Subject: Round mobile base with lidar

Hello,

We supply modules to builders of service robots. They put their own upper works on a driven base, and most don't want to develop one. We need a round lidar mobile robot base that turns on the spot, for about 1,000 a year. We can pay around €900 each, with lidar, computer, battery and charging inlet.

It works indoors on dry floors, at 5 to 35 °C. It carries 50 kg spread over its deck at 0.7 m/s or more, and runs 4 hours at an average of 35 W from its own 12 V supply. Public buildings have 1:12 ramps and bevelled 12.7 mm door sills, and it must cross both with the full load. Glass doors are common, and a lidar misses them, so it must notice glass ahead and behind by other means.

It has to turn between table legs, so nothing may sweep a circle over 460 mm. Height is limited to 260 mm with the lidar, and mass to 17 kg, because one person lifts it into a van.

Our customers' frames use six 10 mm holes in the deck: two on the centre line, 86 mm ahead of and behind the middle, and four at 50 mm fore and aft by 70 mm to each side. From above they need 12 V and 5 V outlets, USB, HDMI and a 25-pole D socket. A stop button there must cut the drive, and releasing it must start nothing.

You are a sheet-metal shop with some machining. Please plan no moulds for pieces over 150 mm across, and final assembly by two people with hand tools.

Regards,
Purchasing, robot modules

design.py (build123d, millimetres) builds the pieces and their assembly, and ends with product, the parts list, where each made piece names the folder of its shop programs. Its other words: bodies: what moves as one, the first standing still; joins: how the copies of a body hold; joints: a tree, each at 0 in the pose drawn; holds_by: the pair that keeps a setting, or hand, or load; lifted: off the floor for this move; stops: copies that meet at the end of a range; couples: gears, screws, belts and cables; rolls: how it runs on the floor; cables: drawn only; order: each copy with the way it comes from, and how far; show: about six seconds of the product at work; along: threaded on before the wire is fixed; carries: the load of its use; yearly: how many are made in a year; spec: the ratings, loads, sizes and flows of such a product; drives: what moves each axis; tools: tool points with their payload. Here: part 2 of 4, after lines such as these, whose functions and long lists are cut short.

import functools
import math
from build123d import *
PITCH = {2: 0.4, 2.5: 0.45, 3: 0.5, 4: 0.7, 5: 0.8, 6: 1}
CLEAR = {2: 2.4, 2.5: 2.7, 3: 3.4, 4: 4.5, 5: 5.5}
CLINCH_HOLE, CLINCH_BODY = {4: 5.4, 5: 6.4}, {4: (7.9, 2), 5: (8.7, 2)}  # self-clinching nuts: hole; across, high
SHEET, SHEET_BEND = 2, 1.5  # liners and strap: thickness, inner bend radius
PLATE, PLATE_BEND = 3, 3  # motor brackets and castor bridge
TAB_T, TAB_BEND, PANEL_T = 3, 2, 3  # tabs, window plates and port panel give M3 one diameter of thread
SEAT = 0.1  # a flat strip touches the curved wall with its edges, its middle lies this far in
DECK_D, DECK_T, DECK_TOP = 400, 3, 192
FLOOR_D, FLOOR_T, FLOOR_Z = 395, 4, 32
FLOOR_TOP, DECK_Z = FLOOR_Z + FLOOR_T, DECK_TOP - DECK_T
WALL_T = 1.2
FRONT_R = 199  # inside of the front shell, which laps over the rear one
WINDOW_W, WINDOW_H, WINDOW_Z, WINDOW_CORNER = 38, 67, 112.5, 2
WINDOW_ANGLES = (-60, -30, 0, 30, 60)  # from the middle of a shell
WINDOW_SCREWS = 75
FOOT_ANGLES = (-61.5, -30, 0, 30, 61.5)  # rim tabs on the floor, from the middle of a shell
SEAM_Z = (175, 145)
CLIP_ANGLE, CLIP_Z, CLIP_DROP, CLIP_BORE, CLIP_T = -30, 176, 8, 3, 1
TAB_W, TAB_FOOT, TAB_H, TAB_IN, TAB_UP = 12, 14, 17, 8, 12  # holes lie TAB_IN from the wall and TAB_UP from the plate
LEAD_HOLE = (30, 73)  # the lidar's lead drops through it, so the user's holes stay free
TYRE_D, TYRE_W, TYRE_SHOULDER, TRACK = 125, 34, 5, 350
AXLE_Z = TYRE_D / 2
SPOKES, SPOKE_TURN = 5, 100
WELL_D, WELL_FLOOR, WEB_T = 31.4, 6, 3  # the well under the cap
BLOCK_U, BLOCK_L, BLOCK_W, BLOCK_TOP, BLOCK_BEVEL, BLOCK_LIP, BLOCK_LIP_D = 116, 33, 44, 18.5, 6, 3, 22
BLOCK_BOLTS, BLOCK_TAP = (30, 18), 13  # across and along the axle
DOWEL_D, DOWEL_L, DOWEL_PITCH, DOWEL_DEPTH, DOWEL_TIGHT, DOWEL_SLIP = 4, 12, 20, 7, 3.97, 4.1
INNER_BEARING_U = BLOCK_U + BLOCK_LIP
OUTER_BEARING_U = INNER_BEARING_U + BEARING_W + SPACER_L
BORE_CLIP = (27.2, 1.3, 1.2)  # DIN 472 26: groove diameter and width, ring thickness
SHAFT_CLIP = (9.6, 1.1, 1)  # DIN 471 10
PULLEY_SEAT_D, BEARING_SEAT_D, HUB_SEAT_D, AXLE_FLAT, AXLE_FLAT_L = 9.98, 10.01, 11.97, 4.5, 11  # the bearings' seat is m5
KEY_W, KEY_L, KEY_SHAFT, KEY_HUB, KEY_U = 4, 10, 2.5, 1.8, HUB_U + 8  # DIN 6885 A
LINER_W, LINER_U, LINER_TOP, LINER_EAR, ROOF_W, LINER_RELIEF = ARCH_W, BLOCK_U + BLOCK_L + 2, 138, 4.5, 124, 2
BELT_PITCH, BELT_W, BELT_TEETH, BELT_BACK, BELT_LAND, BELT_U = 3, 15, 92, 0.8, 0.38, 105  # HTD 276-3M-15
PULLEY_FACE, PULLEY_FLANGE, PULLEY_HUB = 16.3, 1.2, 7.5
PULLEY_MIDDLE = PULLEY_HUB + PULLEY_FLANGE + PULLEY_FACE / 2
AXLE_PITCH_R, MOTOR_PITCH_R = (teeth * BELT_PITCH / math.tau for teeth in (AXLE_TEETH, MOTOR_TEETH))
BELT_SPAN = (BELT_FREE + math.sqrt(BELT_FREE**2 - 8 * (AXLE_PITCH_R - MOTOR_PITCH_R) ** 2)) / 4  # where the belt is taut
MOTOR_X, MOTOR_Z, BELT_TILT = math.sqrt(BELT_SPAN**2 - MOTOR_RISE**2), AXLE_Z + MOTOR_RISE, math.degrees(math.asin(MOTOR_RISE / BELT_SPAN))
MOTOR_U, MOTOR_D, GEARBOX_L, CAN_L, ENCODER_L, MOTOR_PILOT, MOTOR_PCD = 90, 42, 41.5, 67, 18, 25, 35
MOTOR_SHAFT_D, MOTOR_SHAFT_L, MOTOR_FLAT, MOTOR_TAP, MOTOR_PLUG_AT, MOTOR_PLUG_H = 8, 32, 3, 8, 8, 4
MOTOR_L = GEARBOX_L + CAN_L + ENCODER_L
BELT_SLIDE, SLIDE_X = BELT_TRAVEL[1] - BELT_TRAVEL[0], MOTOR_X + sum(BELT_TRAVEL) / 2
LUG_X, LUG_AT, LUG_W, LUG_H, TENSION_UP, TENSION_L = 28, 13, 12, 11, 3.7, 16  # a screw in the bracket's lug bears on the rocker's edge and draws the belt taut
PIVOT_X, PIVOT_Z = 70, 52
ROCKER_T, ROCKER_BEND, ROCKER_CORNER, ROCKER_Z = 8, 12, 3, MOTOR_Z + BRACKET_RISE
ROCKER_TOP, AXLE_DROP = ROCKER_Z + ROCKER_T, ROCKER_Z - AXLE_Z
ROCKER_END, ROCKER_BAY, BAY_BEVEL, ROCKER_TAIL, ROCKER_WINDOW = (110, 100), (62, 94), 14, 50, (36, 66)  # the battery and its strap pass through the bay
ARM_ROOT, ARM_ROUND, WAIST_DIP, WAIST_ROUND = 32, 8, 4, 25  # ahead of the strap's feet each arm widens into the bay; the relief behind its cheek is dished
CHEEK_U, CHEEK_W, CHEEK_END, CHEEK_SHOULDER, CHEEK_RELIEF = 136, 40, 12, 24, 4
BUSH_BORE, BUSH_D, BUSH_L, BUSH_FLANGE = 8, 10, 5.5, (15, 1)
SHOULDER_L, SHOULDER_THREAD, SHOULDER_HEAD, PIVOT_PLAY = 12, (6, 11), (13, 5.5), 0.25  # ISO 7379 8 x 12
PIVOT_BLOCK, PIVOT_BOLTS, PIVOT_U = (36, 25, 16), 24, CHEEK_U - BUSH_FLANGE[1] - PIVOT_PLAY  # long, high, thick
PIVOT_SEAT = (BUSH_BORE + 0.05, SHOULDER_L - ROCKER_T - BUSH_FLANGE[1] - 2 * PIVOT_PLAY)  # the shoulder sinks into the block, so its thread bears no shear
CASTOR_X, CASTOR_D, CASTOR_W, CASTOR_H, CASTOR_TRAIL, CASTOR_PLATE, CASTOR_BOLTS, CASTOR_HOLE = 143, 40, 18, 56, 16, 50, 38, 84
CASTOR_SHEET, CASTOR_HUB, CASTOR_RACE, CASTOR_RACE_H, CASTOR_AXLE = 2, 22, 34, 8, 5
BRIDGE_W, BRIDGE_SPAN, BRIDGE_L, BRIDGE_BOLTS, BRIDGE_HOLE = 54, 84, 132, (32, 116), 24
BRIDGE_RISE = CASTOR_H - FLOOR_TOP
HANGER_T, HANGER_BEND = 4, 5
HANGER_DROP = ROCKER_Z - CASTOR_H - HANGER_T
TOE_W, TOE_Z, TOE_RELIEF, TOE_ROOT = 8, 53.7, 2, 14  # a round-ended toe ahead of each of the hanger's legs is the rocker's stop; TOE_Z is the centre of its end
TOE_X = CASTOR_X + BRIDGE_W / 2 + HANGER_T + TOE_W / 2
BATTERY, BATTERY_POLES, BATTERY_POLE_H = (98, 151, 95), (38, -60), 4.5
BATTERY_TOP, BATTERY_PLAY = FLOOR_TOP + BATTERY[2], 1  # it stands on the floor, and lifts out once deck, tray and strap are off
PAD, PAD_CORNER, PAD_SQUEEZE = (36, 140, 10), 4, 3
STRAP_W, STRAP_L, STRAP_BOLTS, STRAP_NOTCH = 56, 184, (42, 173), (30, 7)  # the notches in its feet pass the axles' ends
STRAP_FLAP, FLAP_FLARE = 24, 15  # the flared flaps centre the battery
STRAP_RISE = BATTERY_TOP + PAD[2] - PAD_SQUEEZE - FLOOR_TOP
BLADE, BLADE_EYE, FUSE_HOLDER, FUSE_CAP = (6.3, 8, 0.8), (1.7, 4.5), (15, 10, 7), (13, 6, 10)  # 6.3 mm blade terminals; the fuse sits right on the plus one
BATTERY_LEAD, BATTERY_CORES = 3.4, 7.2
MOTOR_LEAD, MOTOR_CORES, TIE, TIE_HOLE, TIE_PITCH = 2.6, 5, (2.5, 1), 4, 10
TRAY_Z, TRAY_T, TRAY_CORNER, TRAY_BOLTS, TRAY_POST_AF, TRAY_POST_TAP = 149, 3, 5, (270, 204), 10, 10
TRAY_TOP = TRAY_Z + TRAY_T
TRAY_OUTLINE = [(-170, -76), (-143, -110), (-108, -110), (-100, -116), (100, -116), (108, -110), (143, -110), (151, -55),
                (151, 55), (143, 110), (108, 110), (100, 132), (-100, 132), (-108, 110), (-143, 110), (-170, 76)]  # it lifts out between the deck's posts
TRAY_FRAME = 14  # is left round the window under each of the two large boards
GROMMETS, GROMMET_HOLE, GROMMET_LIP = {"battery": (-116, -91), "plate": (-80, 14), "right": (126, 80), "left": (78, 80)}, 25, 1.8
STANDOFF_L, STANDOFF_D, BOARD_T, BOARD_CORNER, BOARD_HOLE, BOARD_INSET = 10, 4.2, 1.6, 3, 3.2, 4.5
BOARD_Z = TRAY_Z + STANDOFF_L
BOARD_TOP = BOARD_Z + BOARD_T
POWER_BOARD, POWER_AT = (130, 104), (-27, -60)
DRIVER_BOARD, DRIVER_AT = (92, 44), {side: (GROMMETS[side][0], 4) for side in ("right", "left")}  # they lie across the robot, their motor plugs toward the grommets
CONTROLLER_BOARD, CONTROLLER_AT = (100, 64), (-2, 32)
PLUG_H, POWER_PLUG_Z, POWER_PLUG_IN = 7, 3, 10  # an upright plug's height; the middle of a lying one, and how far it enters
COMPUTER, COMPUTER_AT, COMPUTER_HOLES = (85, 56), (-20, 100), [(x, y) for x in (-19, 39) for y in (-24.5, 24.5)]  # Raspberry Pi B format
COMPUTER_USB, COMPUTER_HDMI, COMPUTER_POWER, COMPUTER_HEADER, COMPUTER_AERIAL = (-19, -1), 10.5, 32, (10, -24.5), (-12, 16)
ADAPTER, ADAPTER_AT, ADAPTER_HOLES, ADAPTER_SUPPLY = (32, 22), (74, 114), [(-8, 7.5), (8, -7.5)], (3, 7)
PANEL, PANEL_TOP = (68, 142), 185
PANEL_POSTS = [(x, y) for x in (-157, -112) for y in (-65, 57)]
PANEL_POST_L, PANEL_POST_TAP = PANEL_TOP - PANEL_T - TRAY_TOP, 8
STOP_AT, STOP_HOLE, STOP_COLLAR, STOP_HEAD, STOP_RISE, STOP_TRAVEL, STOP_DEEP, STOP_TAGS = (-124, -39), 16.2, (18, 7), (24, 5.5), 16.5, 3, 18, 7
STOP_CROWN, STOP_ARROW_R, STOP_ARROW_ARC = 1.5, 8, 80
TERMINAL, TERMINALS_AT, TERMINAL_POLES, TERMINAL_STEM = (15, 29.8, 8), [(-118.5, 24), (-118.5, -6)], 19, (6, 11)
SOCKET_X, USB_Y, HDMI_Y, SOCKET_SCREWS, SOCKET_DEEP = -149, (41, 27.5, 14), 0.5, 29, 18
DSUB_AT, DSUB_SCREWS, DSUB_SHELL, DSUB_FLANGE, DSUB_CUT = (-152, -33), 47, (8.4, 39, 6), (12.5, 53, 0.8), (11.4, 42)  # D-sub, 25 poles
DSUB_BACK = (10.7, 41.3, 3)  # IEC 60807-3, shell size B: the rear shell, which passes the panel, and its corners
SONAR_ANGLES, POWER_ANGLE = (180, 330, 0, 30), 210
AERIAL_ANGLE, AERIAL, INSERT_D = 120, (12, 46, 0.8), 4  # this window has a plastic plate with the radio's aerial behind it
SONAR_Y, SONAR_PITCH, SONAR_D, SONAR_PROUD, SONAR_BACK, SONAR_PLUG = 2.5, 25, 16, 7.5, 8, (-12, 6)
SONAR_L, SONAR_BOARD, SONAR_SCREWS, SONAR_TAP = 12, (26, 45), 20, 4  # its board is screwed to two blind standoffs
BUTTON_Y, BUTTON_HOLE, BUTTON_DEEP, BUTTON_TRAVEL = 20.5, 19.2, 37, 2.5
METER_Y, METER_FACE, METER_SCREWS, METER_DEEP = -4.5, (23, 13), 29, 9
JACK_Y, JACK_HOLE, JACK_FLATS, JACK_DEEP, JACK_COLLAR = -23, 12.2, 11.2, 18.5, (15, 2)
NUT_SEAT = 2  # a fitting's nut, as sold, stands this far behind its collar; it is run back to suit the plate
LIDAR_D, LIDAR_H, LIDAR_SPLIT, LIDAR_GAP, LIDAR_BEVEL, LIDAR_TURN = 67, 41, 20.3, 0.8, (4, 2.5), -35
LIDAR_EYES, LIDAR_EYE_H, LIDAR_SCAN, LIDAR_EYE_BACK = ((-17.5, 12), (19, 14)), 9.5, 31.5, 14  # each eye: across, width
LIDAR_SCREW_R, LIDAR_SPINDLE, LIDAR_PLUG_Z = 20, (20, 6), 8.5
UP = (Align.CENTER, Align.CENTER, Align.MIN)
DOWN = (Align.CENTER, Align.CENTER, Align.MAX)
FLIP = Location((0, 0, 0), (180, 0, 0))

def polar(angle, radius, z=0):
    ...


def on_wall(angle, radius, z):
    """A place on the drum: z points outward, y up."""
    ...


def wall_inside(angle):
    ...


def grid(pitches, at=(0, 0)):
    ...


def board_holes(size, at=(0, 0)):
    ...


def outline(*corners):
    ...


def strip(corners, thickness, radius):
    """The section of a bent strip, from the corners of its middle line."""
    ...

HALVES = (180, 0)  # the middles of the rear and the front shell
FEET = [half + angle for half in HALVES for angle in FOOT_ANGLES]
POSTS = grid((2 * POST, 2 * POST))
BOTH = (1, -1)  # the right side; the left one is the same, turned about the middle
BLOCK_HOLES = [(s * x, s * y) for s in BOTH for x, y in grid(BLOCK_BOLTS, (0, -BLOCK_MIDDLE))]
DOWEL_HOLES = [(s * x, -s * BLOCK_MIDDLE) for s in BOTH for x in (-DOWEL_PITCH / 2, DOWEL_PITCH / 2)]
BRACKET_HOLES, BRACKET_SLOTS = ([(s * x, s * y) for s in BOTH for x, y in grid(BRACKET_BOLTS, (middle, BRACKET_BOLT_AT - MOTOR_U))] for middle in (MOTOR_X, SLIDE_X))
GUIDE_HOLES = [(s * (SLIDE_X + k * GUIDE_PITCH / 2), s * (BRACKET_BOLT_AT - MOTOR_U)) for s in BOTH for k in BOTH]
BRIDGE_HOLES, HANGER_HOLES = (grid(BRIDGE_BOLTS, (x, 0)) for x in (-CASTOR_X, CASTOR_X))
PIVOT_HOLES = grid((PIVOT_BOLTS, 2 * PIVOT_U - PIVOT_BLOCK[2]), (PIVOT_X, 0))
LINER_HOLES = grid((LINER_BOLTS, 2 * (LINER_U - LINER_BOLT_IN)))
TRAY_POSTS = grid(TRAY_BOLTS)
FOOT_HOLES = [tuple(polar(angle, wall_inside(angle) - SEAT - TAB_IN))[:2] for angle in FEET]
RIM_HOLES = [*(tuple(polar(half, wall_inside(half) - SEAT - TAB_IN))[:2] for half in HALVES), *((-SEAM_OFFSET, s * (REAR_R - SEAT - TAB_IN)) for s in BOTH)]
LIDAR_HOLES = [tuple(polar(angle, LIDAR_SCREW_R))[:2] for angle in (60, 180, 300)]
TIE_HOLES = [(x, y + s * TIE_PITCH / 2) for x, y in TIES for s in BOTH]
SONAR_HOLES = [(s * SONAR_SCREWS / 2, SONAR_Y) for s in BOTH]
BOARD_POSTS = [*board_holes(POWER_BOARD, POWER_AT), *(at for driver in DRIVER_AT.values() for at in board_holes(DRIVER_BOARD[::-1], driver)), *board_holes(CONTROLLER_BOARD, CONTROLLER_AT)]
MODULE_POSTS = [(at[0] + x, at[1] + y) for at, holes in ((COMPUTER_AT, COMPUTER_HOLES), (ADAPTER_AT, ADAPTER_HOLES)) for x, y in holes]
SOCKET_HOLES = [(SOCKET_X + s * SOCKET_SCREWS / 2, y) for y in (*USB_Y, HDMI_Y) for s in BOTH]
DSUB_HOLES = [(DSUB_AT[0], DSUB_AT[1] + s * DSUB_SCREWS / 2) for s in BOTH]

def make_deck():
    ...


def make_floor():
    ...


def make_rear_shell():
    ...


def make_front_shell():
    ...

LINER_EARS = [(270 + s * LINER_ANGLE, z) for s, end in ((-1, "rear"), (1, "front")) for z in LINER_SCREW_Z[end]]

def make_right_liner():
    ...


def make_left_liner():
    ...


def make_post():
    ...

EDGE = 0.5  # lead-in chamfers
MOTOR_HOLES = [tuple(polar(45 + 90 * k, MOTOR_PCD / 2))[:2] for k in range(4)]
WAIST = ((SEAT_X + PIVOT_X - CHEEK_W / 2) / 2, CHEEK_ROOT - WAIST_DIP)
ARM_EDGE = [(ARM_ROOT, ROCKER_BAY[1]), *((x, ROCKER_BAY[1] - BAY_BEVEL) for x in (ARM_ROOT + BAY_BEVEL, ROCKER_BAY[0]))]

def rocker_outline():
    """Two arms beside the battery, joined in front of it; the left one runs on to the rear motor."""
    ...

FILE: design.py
def make_rocker():
    pivot, middle, corners = PIVOT_Z - ROCKER_Z, CHEEK_U + ROCKER_T / 2, rocker_outline()
    plain = [(x, y) for x, y in corners if (x, abs(y)) not in (WAIST, *ARM_EDGE) and abs(y) != CHEEK_U - ROCKER_BEND]
    with BuildPart() as rocker:
        with BuildSketch() as plan:
            add(outline(*corners))
            for radius, places in ((ROCKER_CORNER, plain), (ARM_ROUND, [(x, s * y) for x, y in ARM_EDGE for s in BOTH]), (WAIST_ROUND, [(WAIST[0], s * WAIST[1]) for s in BOTH])):
                fillet([plan.vertices().sort_by_distance(place)[0] for place in places], radius)
            with Locations((CASTOR_X, 0)):
                RectangleRounded(*ROCKER_WINDOW, 2 * ROCKER_CORNER, mode=Mode.SUBTRACT)
            for diameter, places in ((CLEAR[5], BLOCK_HOLES), (CLEAR[4], HANGER_HOLES), (DOWEL_TIGHT, DOWEL_HOLES + GUIDE_HOLES)):
                with Locations(*places):
                    Circle(diameter / 2, mode=Mode.SUBTRACT)
            with Locations(*BRACKET_SLOTS):
                SlotCenterToCenter(BELT_SLIDE, CLEAR[4], mode=Mode.SUBTRACT)
        extrude(amount=ROCKER_T)
        with BuildPart():  # a cheek is bent down to each pivot
            with BuildSketch(Plane.YZ.offset(PIVOT_X)):
                add(strip([(BLOCK_U, ROCKER_T / 2), (middle, ROCKER_T / 2), (middle, pivot - 2 * CHEEK_END)], ROCKER_T, ROCKER_BEND))
            extrude(amount=CHEEK_W, both=True)
            with BuildSketch(Plane.XZ) as cheek:
                half = [(CHEEK_W / 2, 2 * ROCKER_T), (CHEEK_W / 2, -CHEEK_SHOULDER), (CHEEK_END, pivot - CHEEK_END)]
                add(outline(*[(PIVOT_X + s * x, z) for s in (-1, 1) for x, z in half[::-s]]))
                fillet(cheek.vertices().filter_by(lambda corner: corner.Y < 0), CHEEK_END)
            extrude(amount=LINER_U, both=True, mode=Mode.INTERSECT)
            with Locations(Location((PIVOT_X, CHEEK_U, pivot), (90, 0, 0))):
                CounterSinkHole(BUSH_D / 2, BUSH_D / 2 + EDGE, ROCKER_T, 90)
            mirror(about=Plane.XZ)
    return rocker.part


def make_pivot_block():
    (length, height, thickness), rise = PIVOT_BLOCK, PIVOT_Z - FLOOR_TOP
    with BuildPart() as block:
        with Locations((0, -rise, 0)):
            Box(length, height, thickness, align=(Align.CENTER, Align.MIN, Align.MAX))
        Hole(SHOULDER_THREAD[0] / 2)
        CounterSinkHole(PIVOT_SEAT[0] / 2, PIVOT_SEAT[0] / 2 + EDGE, PIVOT_SEAT[1], 90)
        with Locations(Plane((0, -rise, -thickness / 2), (1, 0, 0), (0, -1, 0))):
            with GridLocations(PIVOT_BOLTS, 0, 2, 1):
                Hole(5 / 2, BLOCK_TAP)
                Hole((5 - PITCH[5]) / 2, BLOCK_TAP + 3 * PITCH[5])
    return block.part


def swing(x, z, stop):
    """The rocker's angle, nose down, at which its point x, z comes down to the height stop."""
    dx, dz = x - PIVOT_X, z - PIVOT_Z
    return round(math.degrees(math.copysign(math.acos((stop - PIVOT_Z) / math.hypot(dx, dz)), dx) - math.atan2(dx, dz)), 2)


# The bearing blocks meet the liners' feet, the hanger's toes meet the floor. A 12.7 mm threshold takes -3.9 to 7.2 degrees, a 1:12 ramp 3.3 each way.
ROCKER_SWING = (swing(BLOCK_BEVEL - BLOCK_W / 2, AXLE_Z - BLOCK_TOP, FLOOR_TOP + SHEET), swing(TOE_X, TOE_Z, FLOOR_TOP + TOE_W / 2))


def hat_line(length, span, rise, thickness):
    half = [(length / 2, thickness / 2), ((span + thickness) / 2, thickness / 2), ((span + thickness) / 2, rise + thickness / 2)]
    return [(-y, z) for y, z in half] + half[::-1]


STRAP_LINE = hat_line(STRAP_L, BATTERY[1] + 2 * BATTERY_PLAY, STRAP_RISE, SHEET)
FLAP_SLOPE = math.tan(math.radians(FLAP_FLARE))
FLAP_LINE = [(s * (BATTERY[0] / 2 + BATTERY_PLAY + SHEET / 2 + (BATTERY[2] - z) * FLAP_SLOPE), z) for s in (-1, 1) for z in (STRAP_RISE - STRAP_FLAP, STRAP_RISE + SHEET / 2)[::-s]]


def castor_hat(rise, thickness, radius):
    with BuildPart() as bridge:
        with BuildSketch(Plane.YZ):
            add(strip(hat_line(BRIDGE_L, BRIDGE_SPAN, rise, thickness), thickness, radius))
        extrude(amount=BRIDGE_W / 2, both=True)
        Hole(BRIDGE_HOLE / 2)
        with GridLocations(CASTOR_BOLTS, CASTOR_BOLTS, 2, 2):
            Hole(CLINCH_HOLE[5] / 2)
        with GridLocations(*BRIDGE_BOLTS, 2, 2):
            Hole(CLINCH_HOLE[4] / 2)
    return bridge.part


def make_castor_bridge():
    return castor_hat(BRIDGE_RISE, PLATE, PLATE_BEND)


def make_castor_hanger():
    leg, tip, root = BRIDGE_W / 2, (TOE_X - CASTOR_X, ROCKER_Z - TOE_Z), HANGER_DROP - HANGER_BEND - TOE_RELIEF
    back, front = (tip[0] + s * TOE_W / 2 for s in (-1, 1))
    with BuildPart() as hanger:
        add(castor_hat(HANGER_DROP, HANGER_T, HANGER_BEND))
        with BuildPart():  # the toes stay in the plane of the legs, and pass the bend with a relief
            with BuildSketch(Plane.XZ.offset(BRIDGE_SPAN / 2)) as toe:
                add(outline((leg, root), (back, root), (back, tip[1]), (front, tip[1]), (front, root - TOE_ROOT), (leg, root - TOE_ROOT)))
                fillet(toe.vertices().sort_by_distance((front, root - TOE_ROOT))[0], TOE_W)
                with Locations(tip):
                    Circle(TOE_W / 2)
            extrude(amount=HANGER_T, dir=(0, -1, 0))
            mirror(about=Plane.XZ)
    return hanger.part


def make_battery_strap():
    with BuildPart() as strap:
        for plane, line in ((Plane.YZ, STRAP_LINE), (Plane.XZ, FLAP_LINE)):
            with BuildSketch(plane):
                add(strip(line, SHEET, SHEET_BEND))
            extrude(amount=STRAP_W / 2, both=True)
        with GridLocations(*STRAP_BOLTS, 2, 2):
            Hole(CLEAR[4] / 2)
        with Locations(*TIE_HOLES):
            Hole(TIE_HOLE / 2)
        with BuildSketch():
            with GridLocations(0, STRAP_L, 1, 2):
                RectangleRounded(STRAP_NOTCH[0], 2 * STRAP_NOTCH[1], SHEET)
        extrude(amount=SHEET, mode=Mode.SUBTRACT)
    return strap.part


def make_battery_pad():
    with BuildPart() as pad:
        with BuildSketch():
            RectangleRounded(*PAD[:2], PAD_CORNER)
        extrude(amount=PAD[2])
    return pad.part


# ---------------------------------------------------------------- tray and boards
def make_board_tray():
    with BuildPart() as tray:
        with BuildSketch() as plan:
            add(outline(*TRAY_OUTLINE))
            fillet(plan.vertices(), TRAY_CORNER)
            for size, place in ((POWER_BOARD, POWER_AT), (CONTROLLER_BOARD, CONTROLLER_AT)):  # the battery's fuse stands under the first window
                with Locations(place):
                    RectangleRounded(*[side - 2 * TRAY_FRAME for side in size], TRAY_CORNER, mode=Mode.SUBTRACT)
            for diameter, places in ((GROMMET_HOLE, GROMMETS.values()), (STANDOFF_D, BOARD_POSTS + MODULE_POSTS), (CLEAR[3], PANEL_POSTS), (CLEAR[4], TRAY_POSTS)):
                with Locations(*places):
                    Circle(diameter / 2, mode=Mode.SUBTRACT)
        extrude(amount=TRAY_T)
    return tray.part


def board(size):
    with BuildPart() as bare:
        with BuildSketch():
            RectangleRounded(*size, BOARD_CORNER)
            with Locations(*board_holes(size)):
                Circle(BOARD_HOLE / 2, mode=Mode.SUBTRACT)
        extrude(amount=BOARD_T)
    return bare.part


def make_power_board():
    return board(POWER_BOARD)


def make_driver_board():
    return board(DRIVER_BOARD)


def make_controller_board():
    return board(CONTROLLER_BOARD)


# ---------------------------------------------------------------- bought: fasteners
def hexagon(across, height, bore=0, turn=0):
    with BuildPart() as bar:
        Cylinder(0.59 * across, height, align=UP)
        chamfer(bar.edges().filter_by(GeomType.CIRCLE), 0.08 * across)
        with BuildSketch():
            RegularPolygon(across / 2, 6, major_radius=False, rotation=turn)
        extrude(amount=height, mode=Mode.INTERSECT)
        if bore:
            Hole(bore / 2)
    return bar.part


def make_panel_standoff():
    with BuildPart() as standoff:
        add(hexagon(5.5, PANEL_POST_L, turn=30))
        with Locations(FLIP, (0, 0, PANEL_POST_L)):
            Hole(3 / 2, PANEL_POST_TAP)
    return standoff.part


def ring(outside, bore, height, align=UP):
    with BuildPart() as part:
        Cylinder(outside / 2, height, align=align)
        Hole(bore / 2)
    return part.part


def cap_screw(d, length, washer=(0, 0)):
    """ISO 4762; with a captive washer, the origin lies under the washer."""
    head, key = {3: (5.5, 2.5), 4: (7, 3), 5: (8.5, 4)}[d]
    washer_d, seat = washer
    with BuildPart() as screw:
        with Locations((0, 0, seat)):
            Cylinder(head / 2, d, align=UP)
            Cylinder(d / 2, length, align=DOWN)
        rims = screw.edges().filter_by(GeomType.CIRCLE).sort_by(Axis.Z)
        chamfer([rims[0], rims[-1]], 0.1 * d)
        if seat:
            Cylinder(washer_d / 2, seat, align=UP)
        with BuildSketch(Plane.XY.offset(seat + d)):
            RegularPolygon(key / 2, 6, major_radius=False)
        extrude(amount=-0.55 * d, mode=Mode.SUBTRACT)
    return screw.part


def round_screw(d, length, head, height, key=0):
    """ISO 7380 with a hexagon socket, or ISO 7045 with a cross."""
    rim = height * (0.15 if key else 0.45)
    with BuildPart() as screw:
        with BuildSketch(Plane.XZ):
            with BuildLine():
                Polyline((0.25 * head, height), (0, height), (0, -length), (0.38 * d, -length), (d / 2, 0.12 * d - length), (d / 2, 0), (head / 2, 0), (head / 2, rim))
                RadiusArc((head / 2, rim), (0.25 * head, height), -0.55 * head)
            make_face()
        revolve(axis=Axis.Z)
        with BuildSketch(Plane.XY.offset(height)):
            if key:
                RegularPolygon(key / 2, 6, major_radius=False)
            else:
                Rectangle(0.9 * d, 0.2 * d)
                Rectangle(0.2 * d, 0.9 * d)
        extrude(amount=-0.6 * height, mode=Mode.SUBTRACT)
    return screw.part


def make_dowel():
    with BuildPart() as dowel:
        Cylinder(DOWEL_D / 2, DOWEL_L, align=UP)
        chamfer(dowel.edges().filter_by(GeomType.CIRCLE), 0.4)
    return dowel.part


def clinch_nut(d):
    across, height = CLINCH_BODY[d]
    with BuildPart() as nut:
        Cylinder(across / 2, height, align=UP)
        Cylinder(CLINCH_HOLE[d] / 2, 0.9, align=DOWN)
        Hole(d / 2)
    return nut.part


def make_sonar_standoff():
    with BuildPart() as standoff:
        Cylinder(STANDOFF_D / 2, SONAR_BACK, align=UP)
        with Locations((0, 0, SONAR_BACK)):
            Hole(3 / 2, SONAR_TAP)
    return standoff.part


def make_lock_nut():  # ISO 10511 M3
    with BuildPart() as nut:
        add(hexagon(5.5, 2.4))
        Cylinder(5.2 / 2, 4, align=UP)
        chamfer(nut.edges().sort_by(Axis.Z)[-1], 0.4)
        Hole(3 / 2)
    return nut.part


def make_pivot_screw():
    (d, reach), (head, height) = SHOULDER_THREAD, SHOULDER_HEAD
    with BuildPart() as screw:
        Cylinder(d / 2, reach, align=DOWN)
        Cylinder((BUSH_BORE - 0.02) / 2, SHOULDER_L, align=UP)
        with Locations((0, 0, SHOULDER_L)):
            Cylinder(head / 2, height, align=UP)
        rims = screw.edges().filter_by(GeomType.CIRCLE).sort_by(Axis.Z)
        chamfer([rims[0], rims[-1]], EDGE)
        with BuildSketch(Plane.XY.offset(SHOULDER_L + height)):
            RegularPolygon(4 / 2, 6, major_radius=False)
        extrude(amount=-0.6 * height, mode=Mode.SUBTRACT)
    return screw.part


def make_pivot_bush():
    with BuildPart() as bush:
        Cylinder(BUSH_D / 2, BUSH_L - BUSH_FLANGE[1], align=DOWN)
        chamfer(bush.edges().sort_by(Axis.Z)[0], 0.3)
        Cylinder(BUSH_FLANGE[0] / 2, BUSH_FLANGE[1], align=UP)
        Hole((BUSH_BORE + 0.05) / 2)
    return bush.part


def make_key():
    with BuildPart() as key:
        with BuildSketch():
            SlotOverall(KEY_L, KEY_W)
        extrude(amount=KEY_W)
        chamfer(key.edges().group_by(Axis.Z)[0] + key.edges().group_by(Axis.Z)[-1], 0.2)
    return key.part


def make_shaft_circlip():
    inner = SHAFT_CLIP[0] / 2
    with BuildPart() as clip:
        with BuildSketch():
            with Locations((0, 0.4)):
                Circle(inner + 1.4)
            with Locations((0, -inner - 0.4)):
                RectangleRounded(8.4, 4.2, 1)
            Circle(inner, mode=Mode.SUBTRACT)
            Rectangle(2.4, 2 * inner, align=(Align.CENTER, Align.MAX), mode=Mode.SUBTRACT)
            with Locations((-2.7, -inner - 1.1), (2.7, -inner - 1.1)):
                Circle(0.75, mode=Mode.SUBTRACT)
        extrude(amount=SHAFT_CLIP[2])
    return clip.part


def make_bore_circlip():
    outer = BORE_CLIP[0] / 2
    with BuildPart() as clip:
        with BuildSketch():
            Circle(outer)
            with Locations((0, -0.6)):
                Circle(outer - 2.2, mode=Mode.SUBTRACT)
            with Locations((-4.6, 3.6 - outer), (4.6, 3.6 - outer)):
                Circle(2.1)
                Circle(1, mode=Mode.SUBTRACT)
            Rectangle(5.3, outer + 1, align=(Align.CENTER, Align.MAX), mode=Mode.SUBTRACT)
        extrude(amount=BORE_CLIP[2])
    return clip.part


def grommet(hole, bore, panel, flange):
    with BuildPart() as rubber:
        with Locations((0, 0, flange), (0, 0, -panel)):
            Cylinder(hole / 2 + GROMMET_LIP, flange, align=DOWN)
        fillet(rubber.edges().group_by(Axis.Z)[0] + rubber.edges().group_by(Axis.Z)[-1], 0.7 * flange)
        Cylinder(hole / 2, panel, align=DOWN)
        Hole(bore / 2)
    return rubber.part


def make_cable_clip():
    loop = CLIP_BORE / 2 + CLIP_T
    with BuildPart() as clip:
        with BuildSketch(Plane.YZ):
            with Locations((-CLIP_DROP, 0)):
                Rectangle(CLIP_DROP + 4, 2 * CLIP_T, align=(Align.MIN, Align.MAX))
            with Locations((-CLIP_DROP, -loop)):
                Circle(loop)
                Circle(CLIP_BORE / 2, mode=Mode.SUBTRACT)
        extrude(amount=4, both=True)
        Hole(CLEAR[3] / 2)
    return clip.part


def make_cable_tie():
    width, thick = TIE
    span, low = MOTOR_CORES + MOTOR_LEAD, -MOTOR_LEAD
    with BuildPart() as tie:
        with BuildSketch(Plane.YZ):
            with Locations((0, (SHEET + low) / 2)):
                RectangleRounded(span + 2 * thick, SHEET - low + 2 * thick, thick)
                Rectangle(span, SHEET - low, mode=Mode.SUBTRACT)
        extrude(amount=width / 2, both=True)
        with Locations((0, 0, low)):
            Box(4.6, 4.6, 3.6, align=DOWN)
    return tie.part


# ---------------------------------------------------------------- bought: drive parts
def make_gearbox():
    with BuildPart() as box:
        Cylinder(MOTOR_D / 2, GEARBOX_L, align=DOWN)
        chamfer(box.edges().filter_by(GeomType.CIRCLE), 0.4)
        with BuildSketch(Plane.XY.offset(-MOTOR_TAP - 1), Plane.XY.offset(2 - GEARBOX_L)):  # joints of front cover, ring gear and motor flange
            Circle(MOTOR_D / 2)
            Circle(MOTOR_D / 2 - 0.4, mode=Mode.SUBTRACT)
        extrude(amount=0.5, mode=Mode.SUBTRACT)
        Cylinder(MOTOR_PILOT / 2, 2.5, align=UP)
        with Locations(*MOTOR_HOLES):
            Hole(4 / 2, MOTOR_TAP)
        Cylinder(MOTOR_SHAFT_D / 2 + 0.05, 2 * MOTOR_TAP, mode=Mode.SUBTRACT)
    return box.part


def make_motor_can():
    with BuildPart() as can:
        with Locations((0, 0, -GEARBOX_L)):
            Cylinder(MOTOR_D / 2 - 0.1, CAN_L, align=DOWN)
        fillet(can.edges().sort_by(Axis.Z)[0], 1.2)
    return can.part


def make_motor_encoder():
    with BuildPart() as encoder:
        with Locations((0, 0, -GEARBOX_L - CAN_L)):
            Cylinder(0.45 * MOTOR_D, ENCODER_L, align=DOWN)
        fillet(encoder.edges().sort_by(Axis.Z)[0], 2)
        for s, width, depth in ((1, 12, 5), (-1, 10, 8)):  # keyed sockets: four ways for the encoder, two for the motor
            with Locations((0, s * MOTOR_PLUG_AT, -MOTOR_L)):
                Box(width, depth, MOTOR_PLUG_H, align=DOWN)
                with Locations((0, depth / 2, 0)):
                    Box(3, 2, MOTOR_PLUG_H, align=DOWN)
    return encoder.part


def make_motor_shaft():
    with BuildPart() as shaft:
        with Locations((0, 0, -MOTOR_TAP)):
            Cylinder(MOTOR_SHAFT_D / 2, MOTOR_SHAFT_L + MOTOR_TAP, align=UP)
        chamfer(shaft.edges().sort_by(Axis.Z)[-1], 0.4)
        with Locations((MOTOR_FLAT, 0, MOTOR_SHAFT_L)):
            Box(MOTOR_SHAFT_D, MOTOR_SHAFT_D, MOTOR_SHAFT_L / 2, align=(Align.MIN, Align.CENTER, Align.MAX), mode=Mode.SUBTRACT)
    return shaft.part


def pulley(teeth, hub, bore, screw):
    tip = teeth * BELT_PITCH / math.tau - BELT_LAND
    with BuildPart() as wheel:
        with BuildSketch(Plane.XY.offset(PULLEY_HUB + PULLEY_FLANGE)):
            Circle(tip)
            with PolarLocations(tip, teeth):
                SlotOverall(2.6, 2.1, mode=Mode.SUBTRACT)
        extrude(amount=PULLEY_FACE)
        with Locations((0, 0, PULLEY_HUB), (0, 0, PULLEY_HUB + PULLEY_FLANGE + PULLEY_FACE)):
            Cylinder(tip + 2, PULLEY_FLANGE, align=UP)
        Cylinder(hub / 2, PULLEY_HUB, align=UP)
        Hole(bore / 2)
        with Locations(Location((0, 0, PULLEY_HUB / 2), (0, 90, 0))):
            Cylinder(screw / 2, hub, align=UP, mode=Mode.SUBTRACT)
    return wheel.part


def set_screw(d, length):
    with BuildPart() as screw:
        Cylinder(d / 2, length, align=DOWN)
        chamfer(screw.edges().sort_by(Axis.Z)[0], 0.12 * d)
        with BuildSketch():
            RegularPolygon(d / 4, 6, major_radius=False)
        extrude(amount=-d / 2, mode=Mode.SUBTRACT)
    return screw.part


BELT_SLANT = math.asin((AXLE_PITCH_R - MOTOR_PITCH_R) / BELT_SPAN)
BELT_RUN = BELT_SPAN * math.cos(BELT_SLANT)
BELT_PHASE = (math.pi / 2 - BELT_SLANT - math.radians(SPOKE_TURN - BELT_TILT)) * AXLE_PITCH_R % BELT_PITCH  # its teeth lie in the axle pulley's grooves
MOTOR_TURN = BELT_TILT + math.degrees(math.pi / 2 - BELT_SLANT - (BELT_PHASE - BELT_RUN) % BELT_PITCH / MOTOR_PITCH_R)


def belt_point(along, out):
    """The point that lies so far along the belt, clockwise from the top of the axle's pulley, and so far outside the pitch line."""
    turn, along = math.pi / 2 - BELT_SLANT, along % (BELT_TEETH * BELT_PITCH)
    for x, radius, x_next, radius_next, wrap in ((0, AXLE_PITCH_R, BELT_SPAN, MOTOR_PITCH_R, math.pi - 2 * BELT_SLANT), (BELT_SPAN, MOTOR_PITCH_R, 0, AXLE_PITCH_R, math.tau)):
        if along < BELT_RUN:
            return x + (radius + out) * math.cos(turn) + along * math.sin(turn), (radius + out) * math.sin(turn) - along * math.cos(turn)
        along -= BELT_RUN
        if along < wrap * radius_next:
            turn -= along / radius_next
            return x_next + (radius_next + out) * math.cos(turn), (radius_next + out) * math.sin(turn)
        along, turn = along - wrap * radius_next, turn - wrap


def make_belt():
    tooth = ((-1.1, 0), (-0.8, 0.65), (-0.35, 1.15), (0.35, 1.15), (0.8, 0.65), (1.1, 0))
    inside = [belt_point(BELT_PHASE + k * BELT_PITCH + along, -BELT_LAND - depth) for k in range(BELT_TEETH) for along, depth in tooth]
    (x1, y1), (x2, y2) = belt_point(0, BELT_BACK), belt_point(BELT_RUN, BELT_BACK)
    with BuildPart() as belt:
        with BuildSketch():
            with BuildLine():
                Line((x1, y1), (x2, y2))
                ThreePointArc((x2, y2), (BELT_SPAN + MOTOR_PITCH_R + BELT_BACK, 0), (x2, -y2))
                Line((x2, -y2), (x1, -y1))
                ThreePointArc((x1, -y1), (-AXLE_PITCH_R - BELT_BACK, 0), (x1, y1))
            make_face()
            add(outline(*inside), mode=Mode.SUBTRACT)
        extrude(amount=BELT_W / 2, both=True)
    return belt.part


CASTOR_CROWN = -CASTOR_SHEET - CASTOR_RACE_H
CASTOR_AXLE_AT = (CASTOR_TRAIL, 0, CASTOR_D / 2 - CASTOR_H)


def castor_flange():
    with BuildPart() as flange:
        with BuildSketch():
            RectangleRounded(CASTOR_PLATE, CASTOR_PLATE, 4)
            with GridLocations(CASTOR_BOLTS, CASTOR_BOLTS, 2, 2):
                Circle(CLEAR[5] / 2, mode=Mode.SUBTRACT)
        extrude(amount=-CASTOR_SHEET)
    return flange.part


def king_pin():
    with BuildPart() as pin:
        with Locations((0, 0, -CASTOR_SHEET)):
            Cone(0.46 * CASTOR_RACE, 0.36 * CASTOR_RACE, CASTOR_RACE_H / 2 - 0.1, align=DOWN)  # upper ball race
            Cylinder(4, CASTOR_RACE_H + CASTOR_SHEET + 0.1, align=DOWN)
        with Locations((0, 0, CASTOR_CROWN - CASTOR_SHEET - 0.1)):
            Cone(3.5, 5.5, 1.6, align=DOWN)
    return pin.part


def make_castor_plate():
    with BuildPart() as plate:
        add([castor_flange(), king_pin()])
    return plate.part


def make_castor_fork():
    with BuildPart() as fork:
        with BuildSketch(Plane.YZ):
            with Locations((0, CASTOR_CROWN - CASTOR_H)):
                RectangleRounded(CASTOR_HUB + 2 * CASTOR_SHEET, 2 * CASTOR_H, 2.5 * CASTOR_SHEET)
                RectangleRounded(CASTOR_HUB, 2 * CASTOR_H - 2 * CASTOR_SHEET, 1.5 * CASTOR_SHEET, mode=Mode.SUBTRACT)
        extrude(amount=CASTOR_D, both=True)
        x, _, z = CASTOR_AXLE_AT
        with BuildSketch(Plane.XZ):
            add(outline((-CASTOR_RACE / 2, CASTOR_CROWN), (-CASTOR_RACE / 2, CASTOR_CROWN - 6), (x - 4.6, z - 4.6), (x + 6.5, z), (CASTOR_RACE / 2, CASTOR_CROWN)))
            with Locations((x, z)):
                Circle(6.6)
        extrude(amount=CASTOR_D, both=True, mode=Mode.INTERSECT)
        with Locations((0, 0, CASTOR_CROWN)):
            Cone(CASTOR_RACE / 2, 0.46 * CASTOR_RACE, CASTOR_RACE_H / 2, align=UP)  # lower ball race
            Cylinder(4.05, 2 * CASTOR_RACE_H, mode=Mode.SUBTRACT)
        with Locations(Location(CASTOR_AXLE_AT, (90, 0, 0))):  # riveted axle
            Cylinder(CASTOR_AXLE / 2, CASTOR_HUB + 2 * CASTOR_SHEET)
            with Locations(*[(0, 0, s * (CASTOR_HUB / 2 + CASTOR_SHEET + 0.5)) for s in BOTH]):
                Cylinder(4.5, 1)
    return fork.part


def make_castor_wheel():
    with BuildPart() as wheel:
        with Locations(Location(CASTOR_AXLE_AT, (90, 0, 0))):
            Cylinder(CASTOR_D / 2, CASTOR_W)
            fillet(wheel.edges().filter_by(GeomType.CIRCLE), 3)
            with Locations(*[(0, 0, s * CASTOR_W / 2) for s in BOTH]):
                Cylinder(0.34 * CASTOR_D, CASTOR_W / 2, mode=Mode.SUBTRACT)
            Cylinder(6, CASTOR_HUB - 0.4)
            Cylinder(CASTOR_AXLE / 2 + 0.05, CASTOR_HUB, mode=Mode.SUBTRACT)
    return wheel.part

# ---------------------------------------------------------------- bought: electrics
def make_battery():
    with BuildPart() as battery:
        Box(*BATTERY, align=UP)
        fillet(battery.edges().filter_by(Axis.Z), 3)
        with BuildSketch(Plane.XY.offset(BATTERY[2] - 9)):  # joint of the lid
            Rectangle(*BATTERY[:2])
            RectangleRounded(BATTERY[0] - 1, BATTERY[1] - 1, 2.5, mode=Mode.SUBTRACT)
        extrude(amount=1, mode=Mode.SUBTRACT)
        with Locations(*[(s * BATTERY_POLES[0], BATTERY_POLES[1], BATTERY[2]) for s in BOTH]):
            Box(BLADE[0], BLADE[2], BATTERY_POLE_H + BLADE[2] / 2, align=UP)
            with Locations((0, 0, BATTERY_POLE_H)):
                Box(*BLADE, align=(Align.CENTER, Align.MAX, Align.CENTER))
            with Locations((0, -BLADE_EYE[1], BATTERY_POLE_H)):
                Cylinder(BLADE_EYE[0] / 2, BLADE[2], mode=Mode.SUBTRACT)
    return battery.part


def make_fuse_holder():
    with BuildPart() as holder:
        with Locations((0, -(FUSE_HOLDER[1] + BLADE[2]) / 2, 0)):
            Box(*FUSE_HOLDER)
            with Locations((0, 0, FUSE_HOLDER[2] / 2)):
                Box(*FUSE_CAP, align=UP)
        fillet(holder.edges().filter_by(Axis.Z), 1.5)
        Box(*BLADE, align=(Align.CENTER, Align.MAX, Align.CENTER), mode=Mode.SUBTRACT)
        with Locations((0, -BLADE_EYE[1], -BLADE[2] / 2)):  # the pip of its sprung receptacle drops into the blade's eye
            Cylinder(BLADE_EYE[0] / 2 - 0.05, BLADE[2] / 2, align=UP)
        with Locations(Location((0, -BLADE[1], 0), (90, 0, 0))):
            Cylinder(BATTERY_LEAD / 2 + 0.3, FUSE_HOLDER[1], align=UP, mode=Mode.SUBTRACT)
    return holder.part


def make_lidar_base():
    with BuildPart() as base:
        Cylinder(LIDAR_D / 2, LIDAR_SPLIT, align=UP)
        chamfer(base.edges().filter_by(GeomType.CIRCLE), 0.4)
        Cylinder(LIDAR_SPINDLE[0] / 2, LIDAR_SPLIT + LIDAR_SPINDLE[1], align=UP)  # stator and bearing of the head
        with Locations(*LIDAR_HOLES):
            Cylinder(3 / 2, 6, align=UP, mode=Mode.SUBTRACT)
        with Locations(on_wall(math.degrees(math.atan2(LEAD_HOLE[1], LEAD_HOLE[0])), LIDAR_D / 2, LIDAR_PLUG_Z)):  # five-way socket, whose plug passes the deck's hole before the slit grommet goes round the lead
            Box(8, 4.5, 6, mode=Mode.SUBTRACT)
    return base.part


def lidar_eyes(start, depth):
    with BuildPart() as room:
        with BuildSketch(Plane.XZ.offset(start)):
            for across, width in LIDAR_EYES:
                with Locations((across, LIDAR_SCAN)):
                    SlotOverall(width, LIDAR_EYE_H)
        extrude(amount=depth)
    return room.part


def make_lidar_head():
    radius, low = LIDAR_D / 2, LIDAR_SPLIT + LIDAR_GAP
    with BuildPart() as head:
        with BuildSketch(Plane.XZ) as section:
            add(outline((0, low), (radius, low), (radius, LIDAR_H - LIDAR_BEVEL[1]), (radius - LIDAR_BEVEL[0], LIDAR_H), (0, LIDAR_H)))
            fillet(section.vertices().filter_by(lambda corner: corner.X > 0), 0.6)
        revolve(axis=Axis.Z)
        Cylinder(LIDAR_SPINDLE[0] / 2 + 0.05, LIDAR_SPLIT + LIDAR_SPINDLE[1] + 0.05, align=UP, mode=Mode.SUBTRACT)
        add(lidar_eyes(LIDAR_EYE_BACK, radius), mode=Mode.SUBTRACT)
        with Locations((radius / 9, -radius / 2, LIDAR_H)):  # the dimple that marks its zero
            Cone(0.6, 1.8, 0.5, align=DOWN, mode=Mode.SUBTRACT)
    return head.part


def make_lidar_optics():
    with BuildPart() as optics:
        add(lidar_eyes(LIDAR_EYE_BACK, LIDAR_D / 2))
        Cylinder(LIDAR_D / 2 - 2.5, LIDAR_H, align=UP, mode=Mode.INTERSECT)
    return optics.part


def make_sonar():
    with BuildPart() as sonar:
        with Locations(*[(0, SONAR_Y + s * SONAR_PITCH / 2, SONAR_PROUD) for s in BOTH]):
            Cylinder(SONAR_D / 2, SONAR_L, align=DOWN)
            Cylinder(SONAR_D / 2 - 2, SONAR_PROUD + SONAR_BACK, align=DOWN)  # spacer round its two pins
            Cylinder(SONAR_D / 2 - 1.2, 3, align=DOWN, mode=Mode.SUBTRACT)
            with Locations((0, 0, -3)):
                Cone(1.5, 3, 1.5, align=UP)
        with Locations((0, SONAR_Y, -SONAR_BACK)):
            Box(*SONAR_BOARD, BOARD_T, align=DOWN)
            Box(7, 10, BOARD_T + 1.5, align=DOWN)
        with Locations(*SONAR_HOLES):
            Hole(BOARD_HOLE / 2)
        with Locations((0, SONAR_PLUG[0], -SONAR_BACK - BOARD_T)):  # four-way socket
            Box(12, 5.8, SONAR_PLUG[1], align=DOWN)
    return sonar.part


def make_sonar_mesh():
    with BuildPart() as mesh:
        with Locations(*[(0, SONAR_Y + s * SONAR_PITCH / 2, SONAR_PROUD - 0.8) for s in BOTH]):
            Cylinder(SONAR_D / 2 - 1.2, 0.7, align=DOWN)
    return mesh.part


def make_button_body():
    with BuildPart() as body:
        Cylinder(11, 2, align=UP)
        chamfer(body.edges().sort_by(Axis.Z)[-1], 1.2)
        Cylinder(19 / 2, 16, align=DOWN)
        Cylinder(8.5, BUTTON_DEEP - 7, align=DOWN)
        with Locations(*[(x, y, 7 - BUTTON_DEEP) for x, y in ((-4.75, 0), (0, 0), (4.75, 0), (0, -4.75), (0, 4.75))]):
            Box(0.5, 2.8, 7, align=DOWN)
        with Locations((0, 0, 2)):
            Hole(8.45, 0.25)  # light ring
            Hole(7.35, 2.6 + BUTTON_TRAVEL)
    return body.part


def make_button():
    with BuildPart() as button:
        with Locations((0, 0, -0.5)):
            Cylinder(7.25, 2.8, align=UP)
        fillet(button.edges().sort_by(Axis.Z)[-1], 0.25)
    return button.part


def make_voltmeter():
    with BuildPart() as meter:
        Box(*METER_FACE, METER_DEEP - BOARD_T, align=DOWN)
        with Locations((0, 0, BOARD_T - METER_DEEP)):
            Box(METER_SCREWS + 5, METER_FACE[1], BOARD_T, align=DOWN)
        with Locations(*[(s * METER_SCREWS / 2, 0, -PANEL_T) for s in BOTH]):
            Cylinder(2.2, METER_DEEP - PANEL_T, align=DOWN)
            Hole(2 / 2)
        add(make_meter_digits(), mode=Mode.SUBTRACT)
    return meter.part


@functools.cache
def make_meter_digits():
    with BuildPart() as digits:
        with BuildSketch():
            with GridLocations(7.3, 0, 3, 1):
                with GridLocations(0, 4.2, 1, 3):
                    Rectangle(3.2, 0.8)
                with GridLocations(4.4, 4.2, 2, 2):
                    Rectangle(0.8, 3.4)
                with Locations((3.3, -4.3)):
                    Circle(0.45)
        extrude(amount=-0.8)
        with Locations((0, 0, -0.8)):  # the diffuser behind the face
            Box(METER_FACE[0] - 1, METER_FACE[1] - 1, 1, align=DOWN)
    return digits.part


def make_charge_socket():
    radius, height = JACK_COLLAR[0] / 2, JACK_COLLAR[1]
    with BuildPart() as socket:
        Cylinder(12 / 2, JACK_DEEP - 4.5, align=DOWN)
        Box(12, JACK_FLATS - 0.2, JACK_DEEP, align=DOWN, mode=Mode.INTERSECT)
        with BuildSketch(Plane.XZ):  # domed collar
            with BuildLine():
                Polyline((radius / 2, height), (0, height), (0, 0), (radius, 0), (radius, height / 4))
                TangentArc((radius / 2, height), (radius, height / 4), tangent=(1, 0))
            make_face()
        revolve(axis=Axis.Z)
        with Locations((0, 0, height)):
            Hole(6.3 / 2, 10)
    return socket.part


def make_charge_contacts():
    with BuildPart() as contacts:
        with Locations((0, 0, -8)):
            Cylinder(2.45 / 2, 9, align=UP)
        fillet(contacts.edges().sort_by(Axis.Z)[-1], 0.7)
        for y in (-4, 0, 4):
            with Locations((0, y, -JACK_DEEP)):
                Box(2.2, 0.4, 4.5, align=UP)
                with Locations(Location((0, 0, 1.6), (90, 0, 0))):
                    Cylinder(0.6, 1, mode=Mode.SUBTRACT)
    return contacts.part


def panel_nut(across, bore, height, turn=0):
    with BuildPart() as nut:
        with BuildSketch(Plane.XY.offset(-NUT_SEAT)):
            RegularPolygon(across / 2, 6, major_radius=False, rotation=turn)
            Circle(bore / 2, mode=Mode.SUBTRACT)
        extrude(amount=-height)
    return nut.part


def make_stop_body():
    with BuildPart() as body:
        Cylinder(STOP_COLLAR[0] / 2, STOP_COLLAR[1], align=UP)
        fillet(body.edges().sort_by(Axis.Z)[-1], 1)
        Cylinder(16 / 2, STOP_DEEP, align=DOWN)
        with Locations((0, 0, STOP_COLLAR[1])):
            Hole(7.1, STOP_TRAVEL + 3)
        with Locations(*[(0, s * STOP_TAGS / 2, -STOP_DEEP) for s in BOTH]):  # solder tags
            Box(2.8, 0.5, 6, align=DOWN)
    return body.part


def make_stop_head():
    radius, low, brow = STOP_HEAD[0] / 2, STOP_RISE - STOP_HEAD[1], STOP_RISE - STOP_CROWN
    with BuildPart() as head:
        with BuildSketch(Plane.XZ) as section:
            with BuildLine():
                Polyline((0, STOP_RISE), (0, low), (radius, low), (radius, brow))
                TangentArc((0, STOP_RISE), (radius, brow), tangent=(1, 0))
            make_face()
            fillet(section.vertices().group_by(Axis.X)[-1], 0.8)
        revolve(axis=Axis.Z)
        with BuildSketch(mode=Mode.PRIVATE) as arrow:  # three sunk arrows show the way to twist it free
            SlotArc(Edge.make_circle(STOP_ARROW_R, start_angle=0, end_angle=STOP_ARROW_ARC), 1)
            with Locations((STOP_ARROW_R, 0)):
                RegularPolygon(1.7, 3, rotation=-90)
        with BuildSketch(Plane.XY.offset(brow + 0.3)):
            with PolarLocations(0, 3, 20):
                add(arrow.sketch)
        extrude(amount=STOP_CROWN, dir=(0, 0, 1), mode=Mode.SUBTRACT)
        with Locations((0, 0, STOP_COLLAR[1] - 3)):
            Cylinder(7, STOP_RISE - STOP_COLLAR[1], align=UP)
    return head.part


def make_terminal_block():
    width, length, height = TERMINAL
    with BuildPart() as block:
        Box(*TERMINAL, align=UP)
        with GridLocations(0, TERMINAL_POLES, 1, 2):
            Cylinder(TERMINAL_STEM[0] / 2, TERMINAL_STEM[1], align=DOWN)
            with Locations((-width / 5, 0, height)):
                Hole(2.8, 3)  # wells of the clamping screws
            with Locations((width / 4, 0, height)):
                Hole(1.4, 2)
            with Locations((-width / 2, 0, height / 2 - 1)):
                Box(4, 4.5, 3.5, mode=Mode.SUBTRACT)  # wire entries
        with Locations((0, 0, height)):
            CounterBoreHole(CLEAR[3] / 2, 3.8, height / 2)
    return block.part


def panel_socket(mouth, corner):
    with BuildPart() as socket:
        with BuildSketch(Plane.XY.offset(-PANEL_T)):
            SlotOverall(SOCKET_SCREWS + 8, 10)
        extrude(amount=-7)
        with Locations((0, 0, -PANEL_T)):
            Box(mouth[0] + 5, 10, SOCKET_DEEP, align=DOWN)  # moulded body, its lead leaves sideways
            with GridLocations(SOCKET_SCREWS, 0, 2, 1):
                Hole(3 / 2, 7)
        with BuildSketch():
            RectangleRounded(*mouth, corner)
        extrude(amount=-PANEL_T)
        with BuildSketch():
            RectangleRounded(mouth[0] - 1.6, mouth[1] - 1.6, corner / 2)
            with Locations((0, 0.7)):
                Rectangle(mouth[0] - 3.6, 1.6, mode=Mode.SUBTRACT)
        extrude(amount=-8, mode=Mode.SUBTRACT)
    return socket.part


def dsub_mouth(shrink=0.0):
    width, length = DSUB_SHELL[0] - 2 * shrink, DSUB_SHELL[1] - 2 * shrink
    with BuildSketch() as mouth:
        Trapezoid(length, width, 80, rotation=-90)
        fillet(mouth.vertices(), 2.4 - shrink)
    return mouth.sketch


def make_dsub_shell():
    with BuildPart() as metal:
        with BuildSketch():
            RectangleRounded(*DSUB_FLANGE[:2], 1)
            with GridLocations(0, DSUB_SCREWS, 1, 2):
                Circle(3.2 / 2, mode=Mode.SUBTRACT)
        extrude(amount=DSUB_FLANGE[2])
        extrude(dsub_mouth(), amount=DSUB_SHELL[2], dir=(0, 0, 1))
        extrude(dsub_mouth(0.5), amount=DSUB_SHELL[2], dir=(0, 0, 1), mode=Mode.SUBTRACT)
    return metal.part


def make_dsub_insert():
    with BuildPart() as insert:
        extrude(dsub_mouth(0.5), amount=DSUB_SHELL[2] + 0.2, dir=(0, 0, 1))
        with BuildSketch():  # rear shell with the crimp contacts
            RectangleRounded(*DSUB_BACK)
        extrude(amount=-10)
        for x, count in ((-1.42, 13), (1.42, 12)):
            with Locations((x, 0, DSUB_SHELL[2] + 0.2)):
                with GridLocations(0, 2.77, 1, count):
                    Hole(0.6, 4)
    return insert.part


def make_jack_screw():
    with BuildPart() as screw:
        add(hexagon(4.75, 5))
        Cylinder(3 / 2, 5, align=DOWN)
        with Locations((0, 0, 5)):
            Hole(1.3, 4)
    return screw.part


def make_computer():
    length, width = COMPUTER
    with BuildPart() as computer:
        with BuildSketch():
            RectangleRounded(length, width, BOARD_CORNER)
            with Locations(*COMPUTER_HOLES):
                Circle(CLEAR[2.5] / 2, mode=Mode.SUBTRACT)
        extrude(amount=BOARD_T)
        parts = [*((8.5 - length / 2, y, 17, 13.5, 16) for y in COMPUTER_USB), (10.5 - length / 2, 18, 21, 16, 13.5),  # USB and network sockets
                 (COMPUTER_HDMI, width / 2 - 5.5, 15, 11, 6), (COMPUTER_POWER, width / 2 - 3, 8, 6, 3.2), (*COMPUTER_AERIAL, 3, 3, 2.5),
                 (*COMPUTER_HEADER, 51, 5, 8.5), (12, 3, 15, 15, 7), (-6, 3, 10, 14, 1.2)]  # pin header, processor with its sink, memory
        for x, y, *size in parts:
            with Locations((x, y, BOARD_T)):
                Box(*size, align=UP)
    return computer.part


def make_aerial():
    with BuildPart() as aerial:
        with BuildSketch():
            RectangleRounded(*AERIAL[:2], 1)
        extrude(amount=-AERIAL[2])
        Box(3, 5, AERIAL[2] + 1.5, align=DOWN)  # solder joint of its lead
    return aerial.part


def make_lidar_adapter():
    with BuildPart() as adapter:
        with BuildSketch():
            RectangleRounded(*ADAPTER, 2)
            with Locations(*ADAPTER_HOLES):
                Circle(CLEAR[2.5] / 2, mode=Mode.SUBTRACT)
        extrude(amount=BOARD_T)
        for x, y, *size in ((3.5 - ADAPTER[0] / 2, 0, 7, 9, 3.2), (0, 0, 5, 5, 1), (ADAPTER[0] / 2 - 2.5, 0, 5, 12, 4.8), (*ADAPTER_SUPPLY, 7.4, 5.8, PLUG_H)):
            with Locations((x, y, BOARD_T)):
                Box(*size, align=UP)
    return adapter.part


# ---------------------------------------------------------------- where things sit
def at(place, z, over=False):
    return Location((*place, z), (180 * over, 0, 0))


def on_axle(u, x=0, z=AXLE_Z, turn=0):
    """The right and the left place on a line along the axles; z points outward."""
    return [Location((0, 0, 0), (0, 0, side)) * Location((x, -u, z), (90, 0, 0)) * Location((0, 0, 0), (0, 0, turn)) for side in (0, 180)]


def on_pivot(u):
    return [on_axle(u, s * PIVOT_X, PIVOT_Z)[k] for k, s in enumerate(BOTH)]


def on_wheel(u):
    return on_axle(u, turn=SPOKE_TURN)


def in_window(angle, y=0, x=0, out=0):
    return on_wall(angle, wall_inside(angle) - SEAT, WINDOW_Z) * Location((x, y, out))


def outside(angle, z):
    return on_wall(angle, wall_inside(angle) + WALL_T, z)


def on_rim(angle, z, inside, over=False):
    return Location(polar(angle, inside - SEAT, z), (0, 0, angle)) * Location((0, 0, 0), (180 * over, 0, 0))


def set_screw_in(place, reach):
    return place * Location((reach, 0, PULLEY_HUB / 2), (0, 90, 0))


def window_screws(half):
    return [outside(half + angle, WINDOW_Z + s * WINDOW_SCREWS / 2) for angle in WINDOW_ANGLES for s in BOTH]


def frame_screws(half):
    ears = [(angle, z) for angle, z in EARS if wall_inside(angle) == wall_inside(half)]
    return [outside(angle, z) for angle, z in [*((half + angle, FLOOR_TOP + TAB_UP) for angle in FOOT_ANGLES), *ears]]


EARS = [(s * angle, z) for s in BOTH for angle, z in LINER_EARS]
MOTORS = on_axle(MOTOR_U, MOTOR_X, MOTOR_Z)
DRIVERS = {side: Location((*place, BOARD_Z), (0, 0, 90)) for side, place in DRIVER_AT.items()}
AXLE_PULLEYS = on_wheel(BELT_U - PULLEY_MIDDLE)
MOTOR_PULLEYS = [place * FLIP for place in on_axle(BELT_U + PULLEY_MIDDLE, MOTOR_X, MOTOR_Z, MOTOR_TURN)]
BEARINGS = [place for pair in zip(on_axle(INNER_BEARING_U), on_axle(OUTER_BEARING_U)) for place in pair]
CASTORS = [Location((x, 0, CASTOR_H)) for x in (-CASTOR_X, CASTOR_X)]
CASTOR_HOLES = grid((CASTOR_BOLTS, CASTOR_BOLTS))
SONAR_POSTS = [[in_window(angle, y, x) * FLIP for x, y in SONAR_HOLES] for angle in SONAR_ANGLES]
LIDAR_HEAD = Location((0, 0, DECK_TOP), (0, 0, LIDAR_TURN))
BEZELS = [in_window(angle, SONAR_Y + s * SONAR_PITCH / 2) for angle in SONAR_ANGLES for s in BOTH]
CLIPS = [on_wall(half + CLIP_ANGLE, wall_inside(half) - SEAT, CLIP_Z) for half in HALVES]
TABS = {"floor": [on_rim(angle, FLOOR_TOP, wall_inside(angle)) for angle in FEET], **{half: [on_rim(half, DECK_Z, wall_inside(half), True)] for half in HALVES}}
NUTS = {  # clinch nuts of each size, by the sheet that they are pressed into
    4: {"Floor-1": [at(place, FLOOR_Z, True) for place in grid(STRAP_BOLTS)],
        **{f"Motor bracket-{k}": [at(place, ROCKER_Z - PLATE, True) for place in BRACKET_HOLES[4 * k - 4:4 * k]] for k in (1, 2)},
        "Castor bridge-1": [at(place, FLOOR_TOP + PLATE) for place in BRIDGE_HOLES],
        "Castor hanger-1": [at(place, ROCKER_Z - HANGER_T, True) for place in HANGER_HOLES]},
    5: {sheet: [castor * at(place, thickness) for place in CASTOR_HOLES] for sheet, thickness, castor in zip(("Castor bridge-1", "Castor hanger-1"), (PLATE, HANGER_T), CASTORS)},
}
SCREWS = {  # each kind, by what it holds
    "Wall screw": {
        **{("plates", half): [*window_screws(half), outside(half, DECK_Z - TAB_UP)] for half in HALVES},
        **{("frame", half): frame_screws(half) for half in HALVES},
        "seams": [on_wall(angle, FRONT_R + WALL_T, z) for angle in (270, 90) for z in SEAM_Z],
    },
    "Screw M3": {
        "floor": [at(place, FLOOR_Z, True) for place in FOOT_HOLES],
        "liners": [at(place, FLOOR_Z, True) for place in LINER_HOLES],
        **{("clip", half): [outside(half + CLIP_ANGLE, CLIP_Z)] for half in HALVES},
        "lidar": [at(place, DECK_Z, True) for place in LIDAR_HOLES],
        "deck": [at(place, DECK_TOP) for place in RIM_HOLES],
        "terminals": [at(place, PANEL_TOP + TERMINAL[2] / 2) for place in TERMINALS_AT],
    },
    "Screw M4": {
        "rocker": [at(place, ROCKER_TOP) for place in BRACKET_HOLES],
        "bridge": [at(place, FLOOR_Z, True) for place in BRIDGE_HOLES],
        "strap": [at(place, FLOOR_TOP + SHEET) for place in grid(STRAP_BOLTS)],
    },
    "Hanger screw": {"rocker": [at(place, ROCKER_TOP) for place in HANGER_HOLES]},
    "Tray screw": {"floor": [at(place, FLOOR_Z, True) for place in TRAY_POSTS], "tray": [at(place, TRAY_TOP) for place in TRAY_POSTS]},
    "Block screw": {"blocks": [at(place, ROCKER_TOP) for place in BLOCK_HOLES], "pivots": [at(place, FLOOR_Z, True) for place in PIVOT_HOLES]},
    "Pivot screw": {"pivots": on_pivot(PIVOT_U - PIVOT_SEAT[1])},
    "Tension screw": {k: [place * Location((TENSION_L, 0, 0), (0, 90, 0))] for k, place in enumerate(on_axle(MOTOR_U - LUG_AT, ROCKER_END[0], ROCKER_Z + TENSION_UP), 1)},
    "Castor screw": {k: [castor * at(place, -CASTOR_SHEET, True) for place in CASTOR_HOLES] for k, castor in enumerate(CASTORS, 1)},
    "Post screw": {"floor": [at(place, FLOOR_Z, True) for place in POSTS], "deck": [at(place, DECK_TOP) for place in POSTS]},
    "Button screw M4": {k: [motor * at(place, PLATE) for place in MOTOR_HOLES] for k, motor in enumerate(MOTORS, 1)},
    "Wheel screw": {"wheels": on_wheel(TRACK / 2 + WELL_FLOOR)},
    "Axle set screw": {k: [set_screw_in(place, AXLE_FLAT + 8)] for k, place in enumerate(AXLE_PULLEYS, 1)},
    "Motor set screw": {k: [set_screw_in(place, MOTOR_FLAT + 5)] for k, place in enumerate(MOTOR_PULLEYS, 1)},
    "Pan screw M3": {"boards": [at(place, BOARD_TOP) for place in BOARD_POSTS]},
    "Sonar screw": {n: [post * Location((0, 0, SONAR_BACK + BOARD_T)) for post in posts] for n, posts in enumerate(SONAR_POSTS, 1)},
    "Panel screw": {
        "under": [at(place, TRAY_Z, True) for place in PANEL_POSTS],
        "sockets": [at(place, PANEL_TOP) for place in SOCKET_HOLES],
        "panel": [at(place, PANEL_TOP) for place in PANEL_POSTS],
    },
    "Pan screw M2.5": {"modules": [at(place, BOARD_TOP) for place in MODULE_POSTS]},
    "Meter screw": {"meter": [in_window(POWER_ANGLE, METER_Y, s * METER_SCREWS / 2) for s in BOTH]},
    "Jack screw": {"socket": [at(place, PANEL_TOP + DSUB_FLANGE[2]) for place in DSUB_HOLES]},
}


def copies(piece, places):
    """The piece at each place of a list, or of a table of lists."""
    return [place * piece for place in (sum(places.values(), []) if isinstance(places, dict) else places)]


if __name__ == "__main__":
    assembly = Compound(children=[
        Location((0, 0, FLOOR_Z)) * make_floor(),  # Floor-1
        Location((0, 0, DECK_Z)) * make_deck(),  # Deck-1
        Location((0, 0, 0), (0, 0, 180)) * make_rear_shell(),  # Rear shell-1
        Location() * make_front_shell(),  # Front shell-1
        Location() * make_right_liner(),  # Right liner-1
        Location() * make_left_liner(),  # Left liner-1
        *copies(make_post(), [at(place, FLOOR_TOP) for place in POSTS]),  # Post
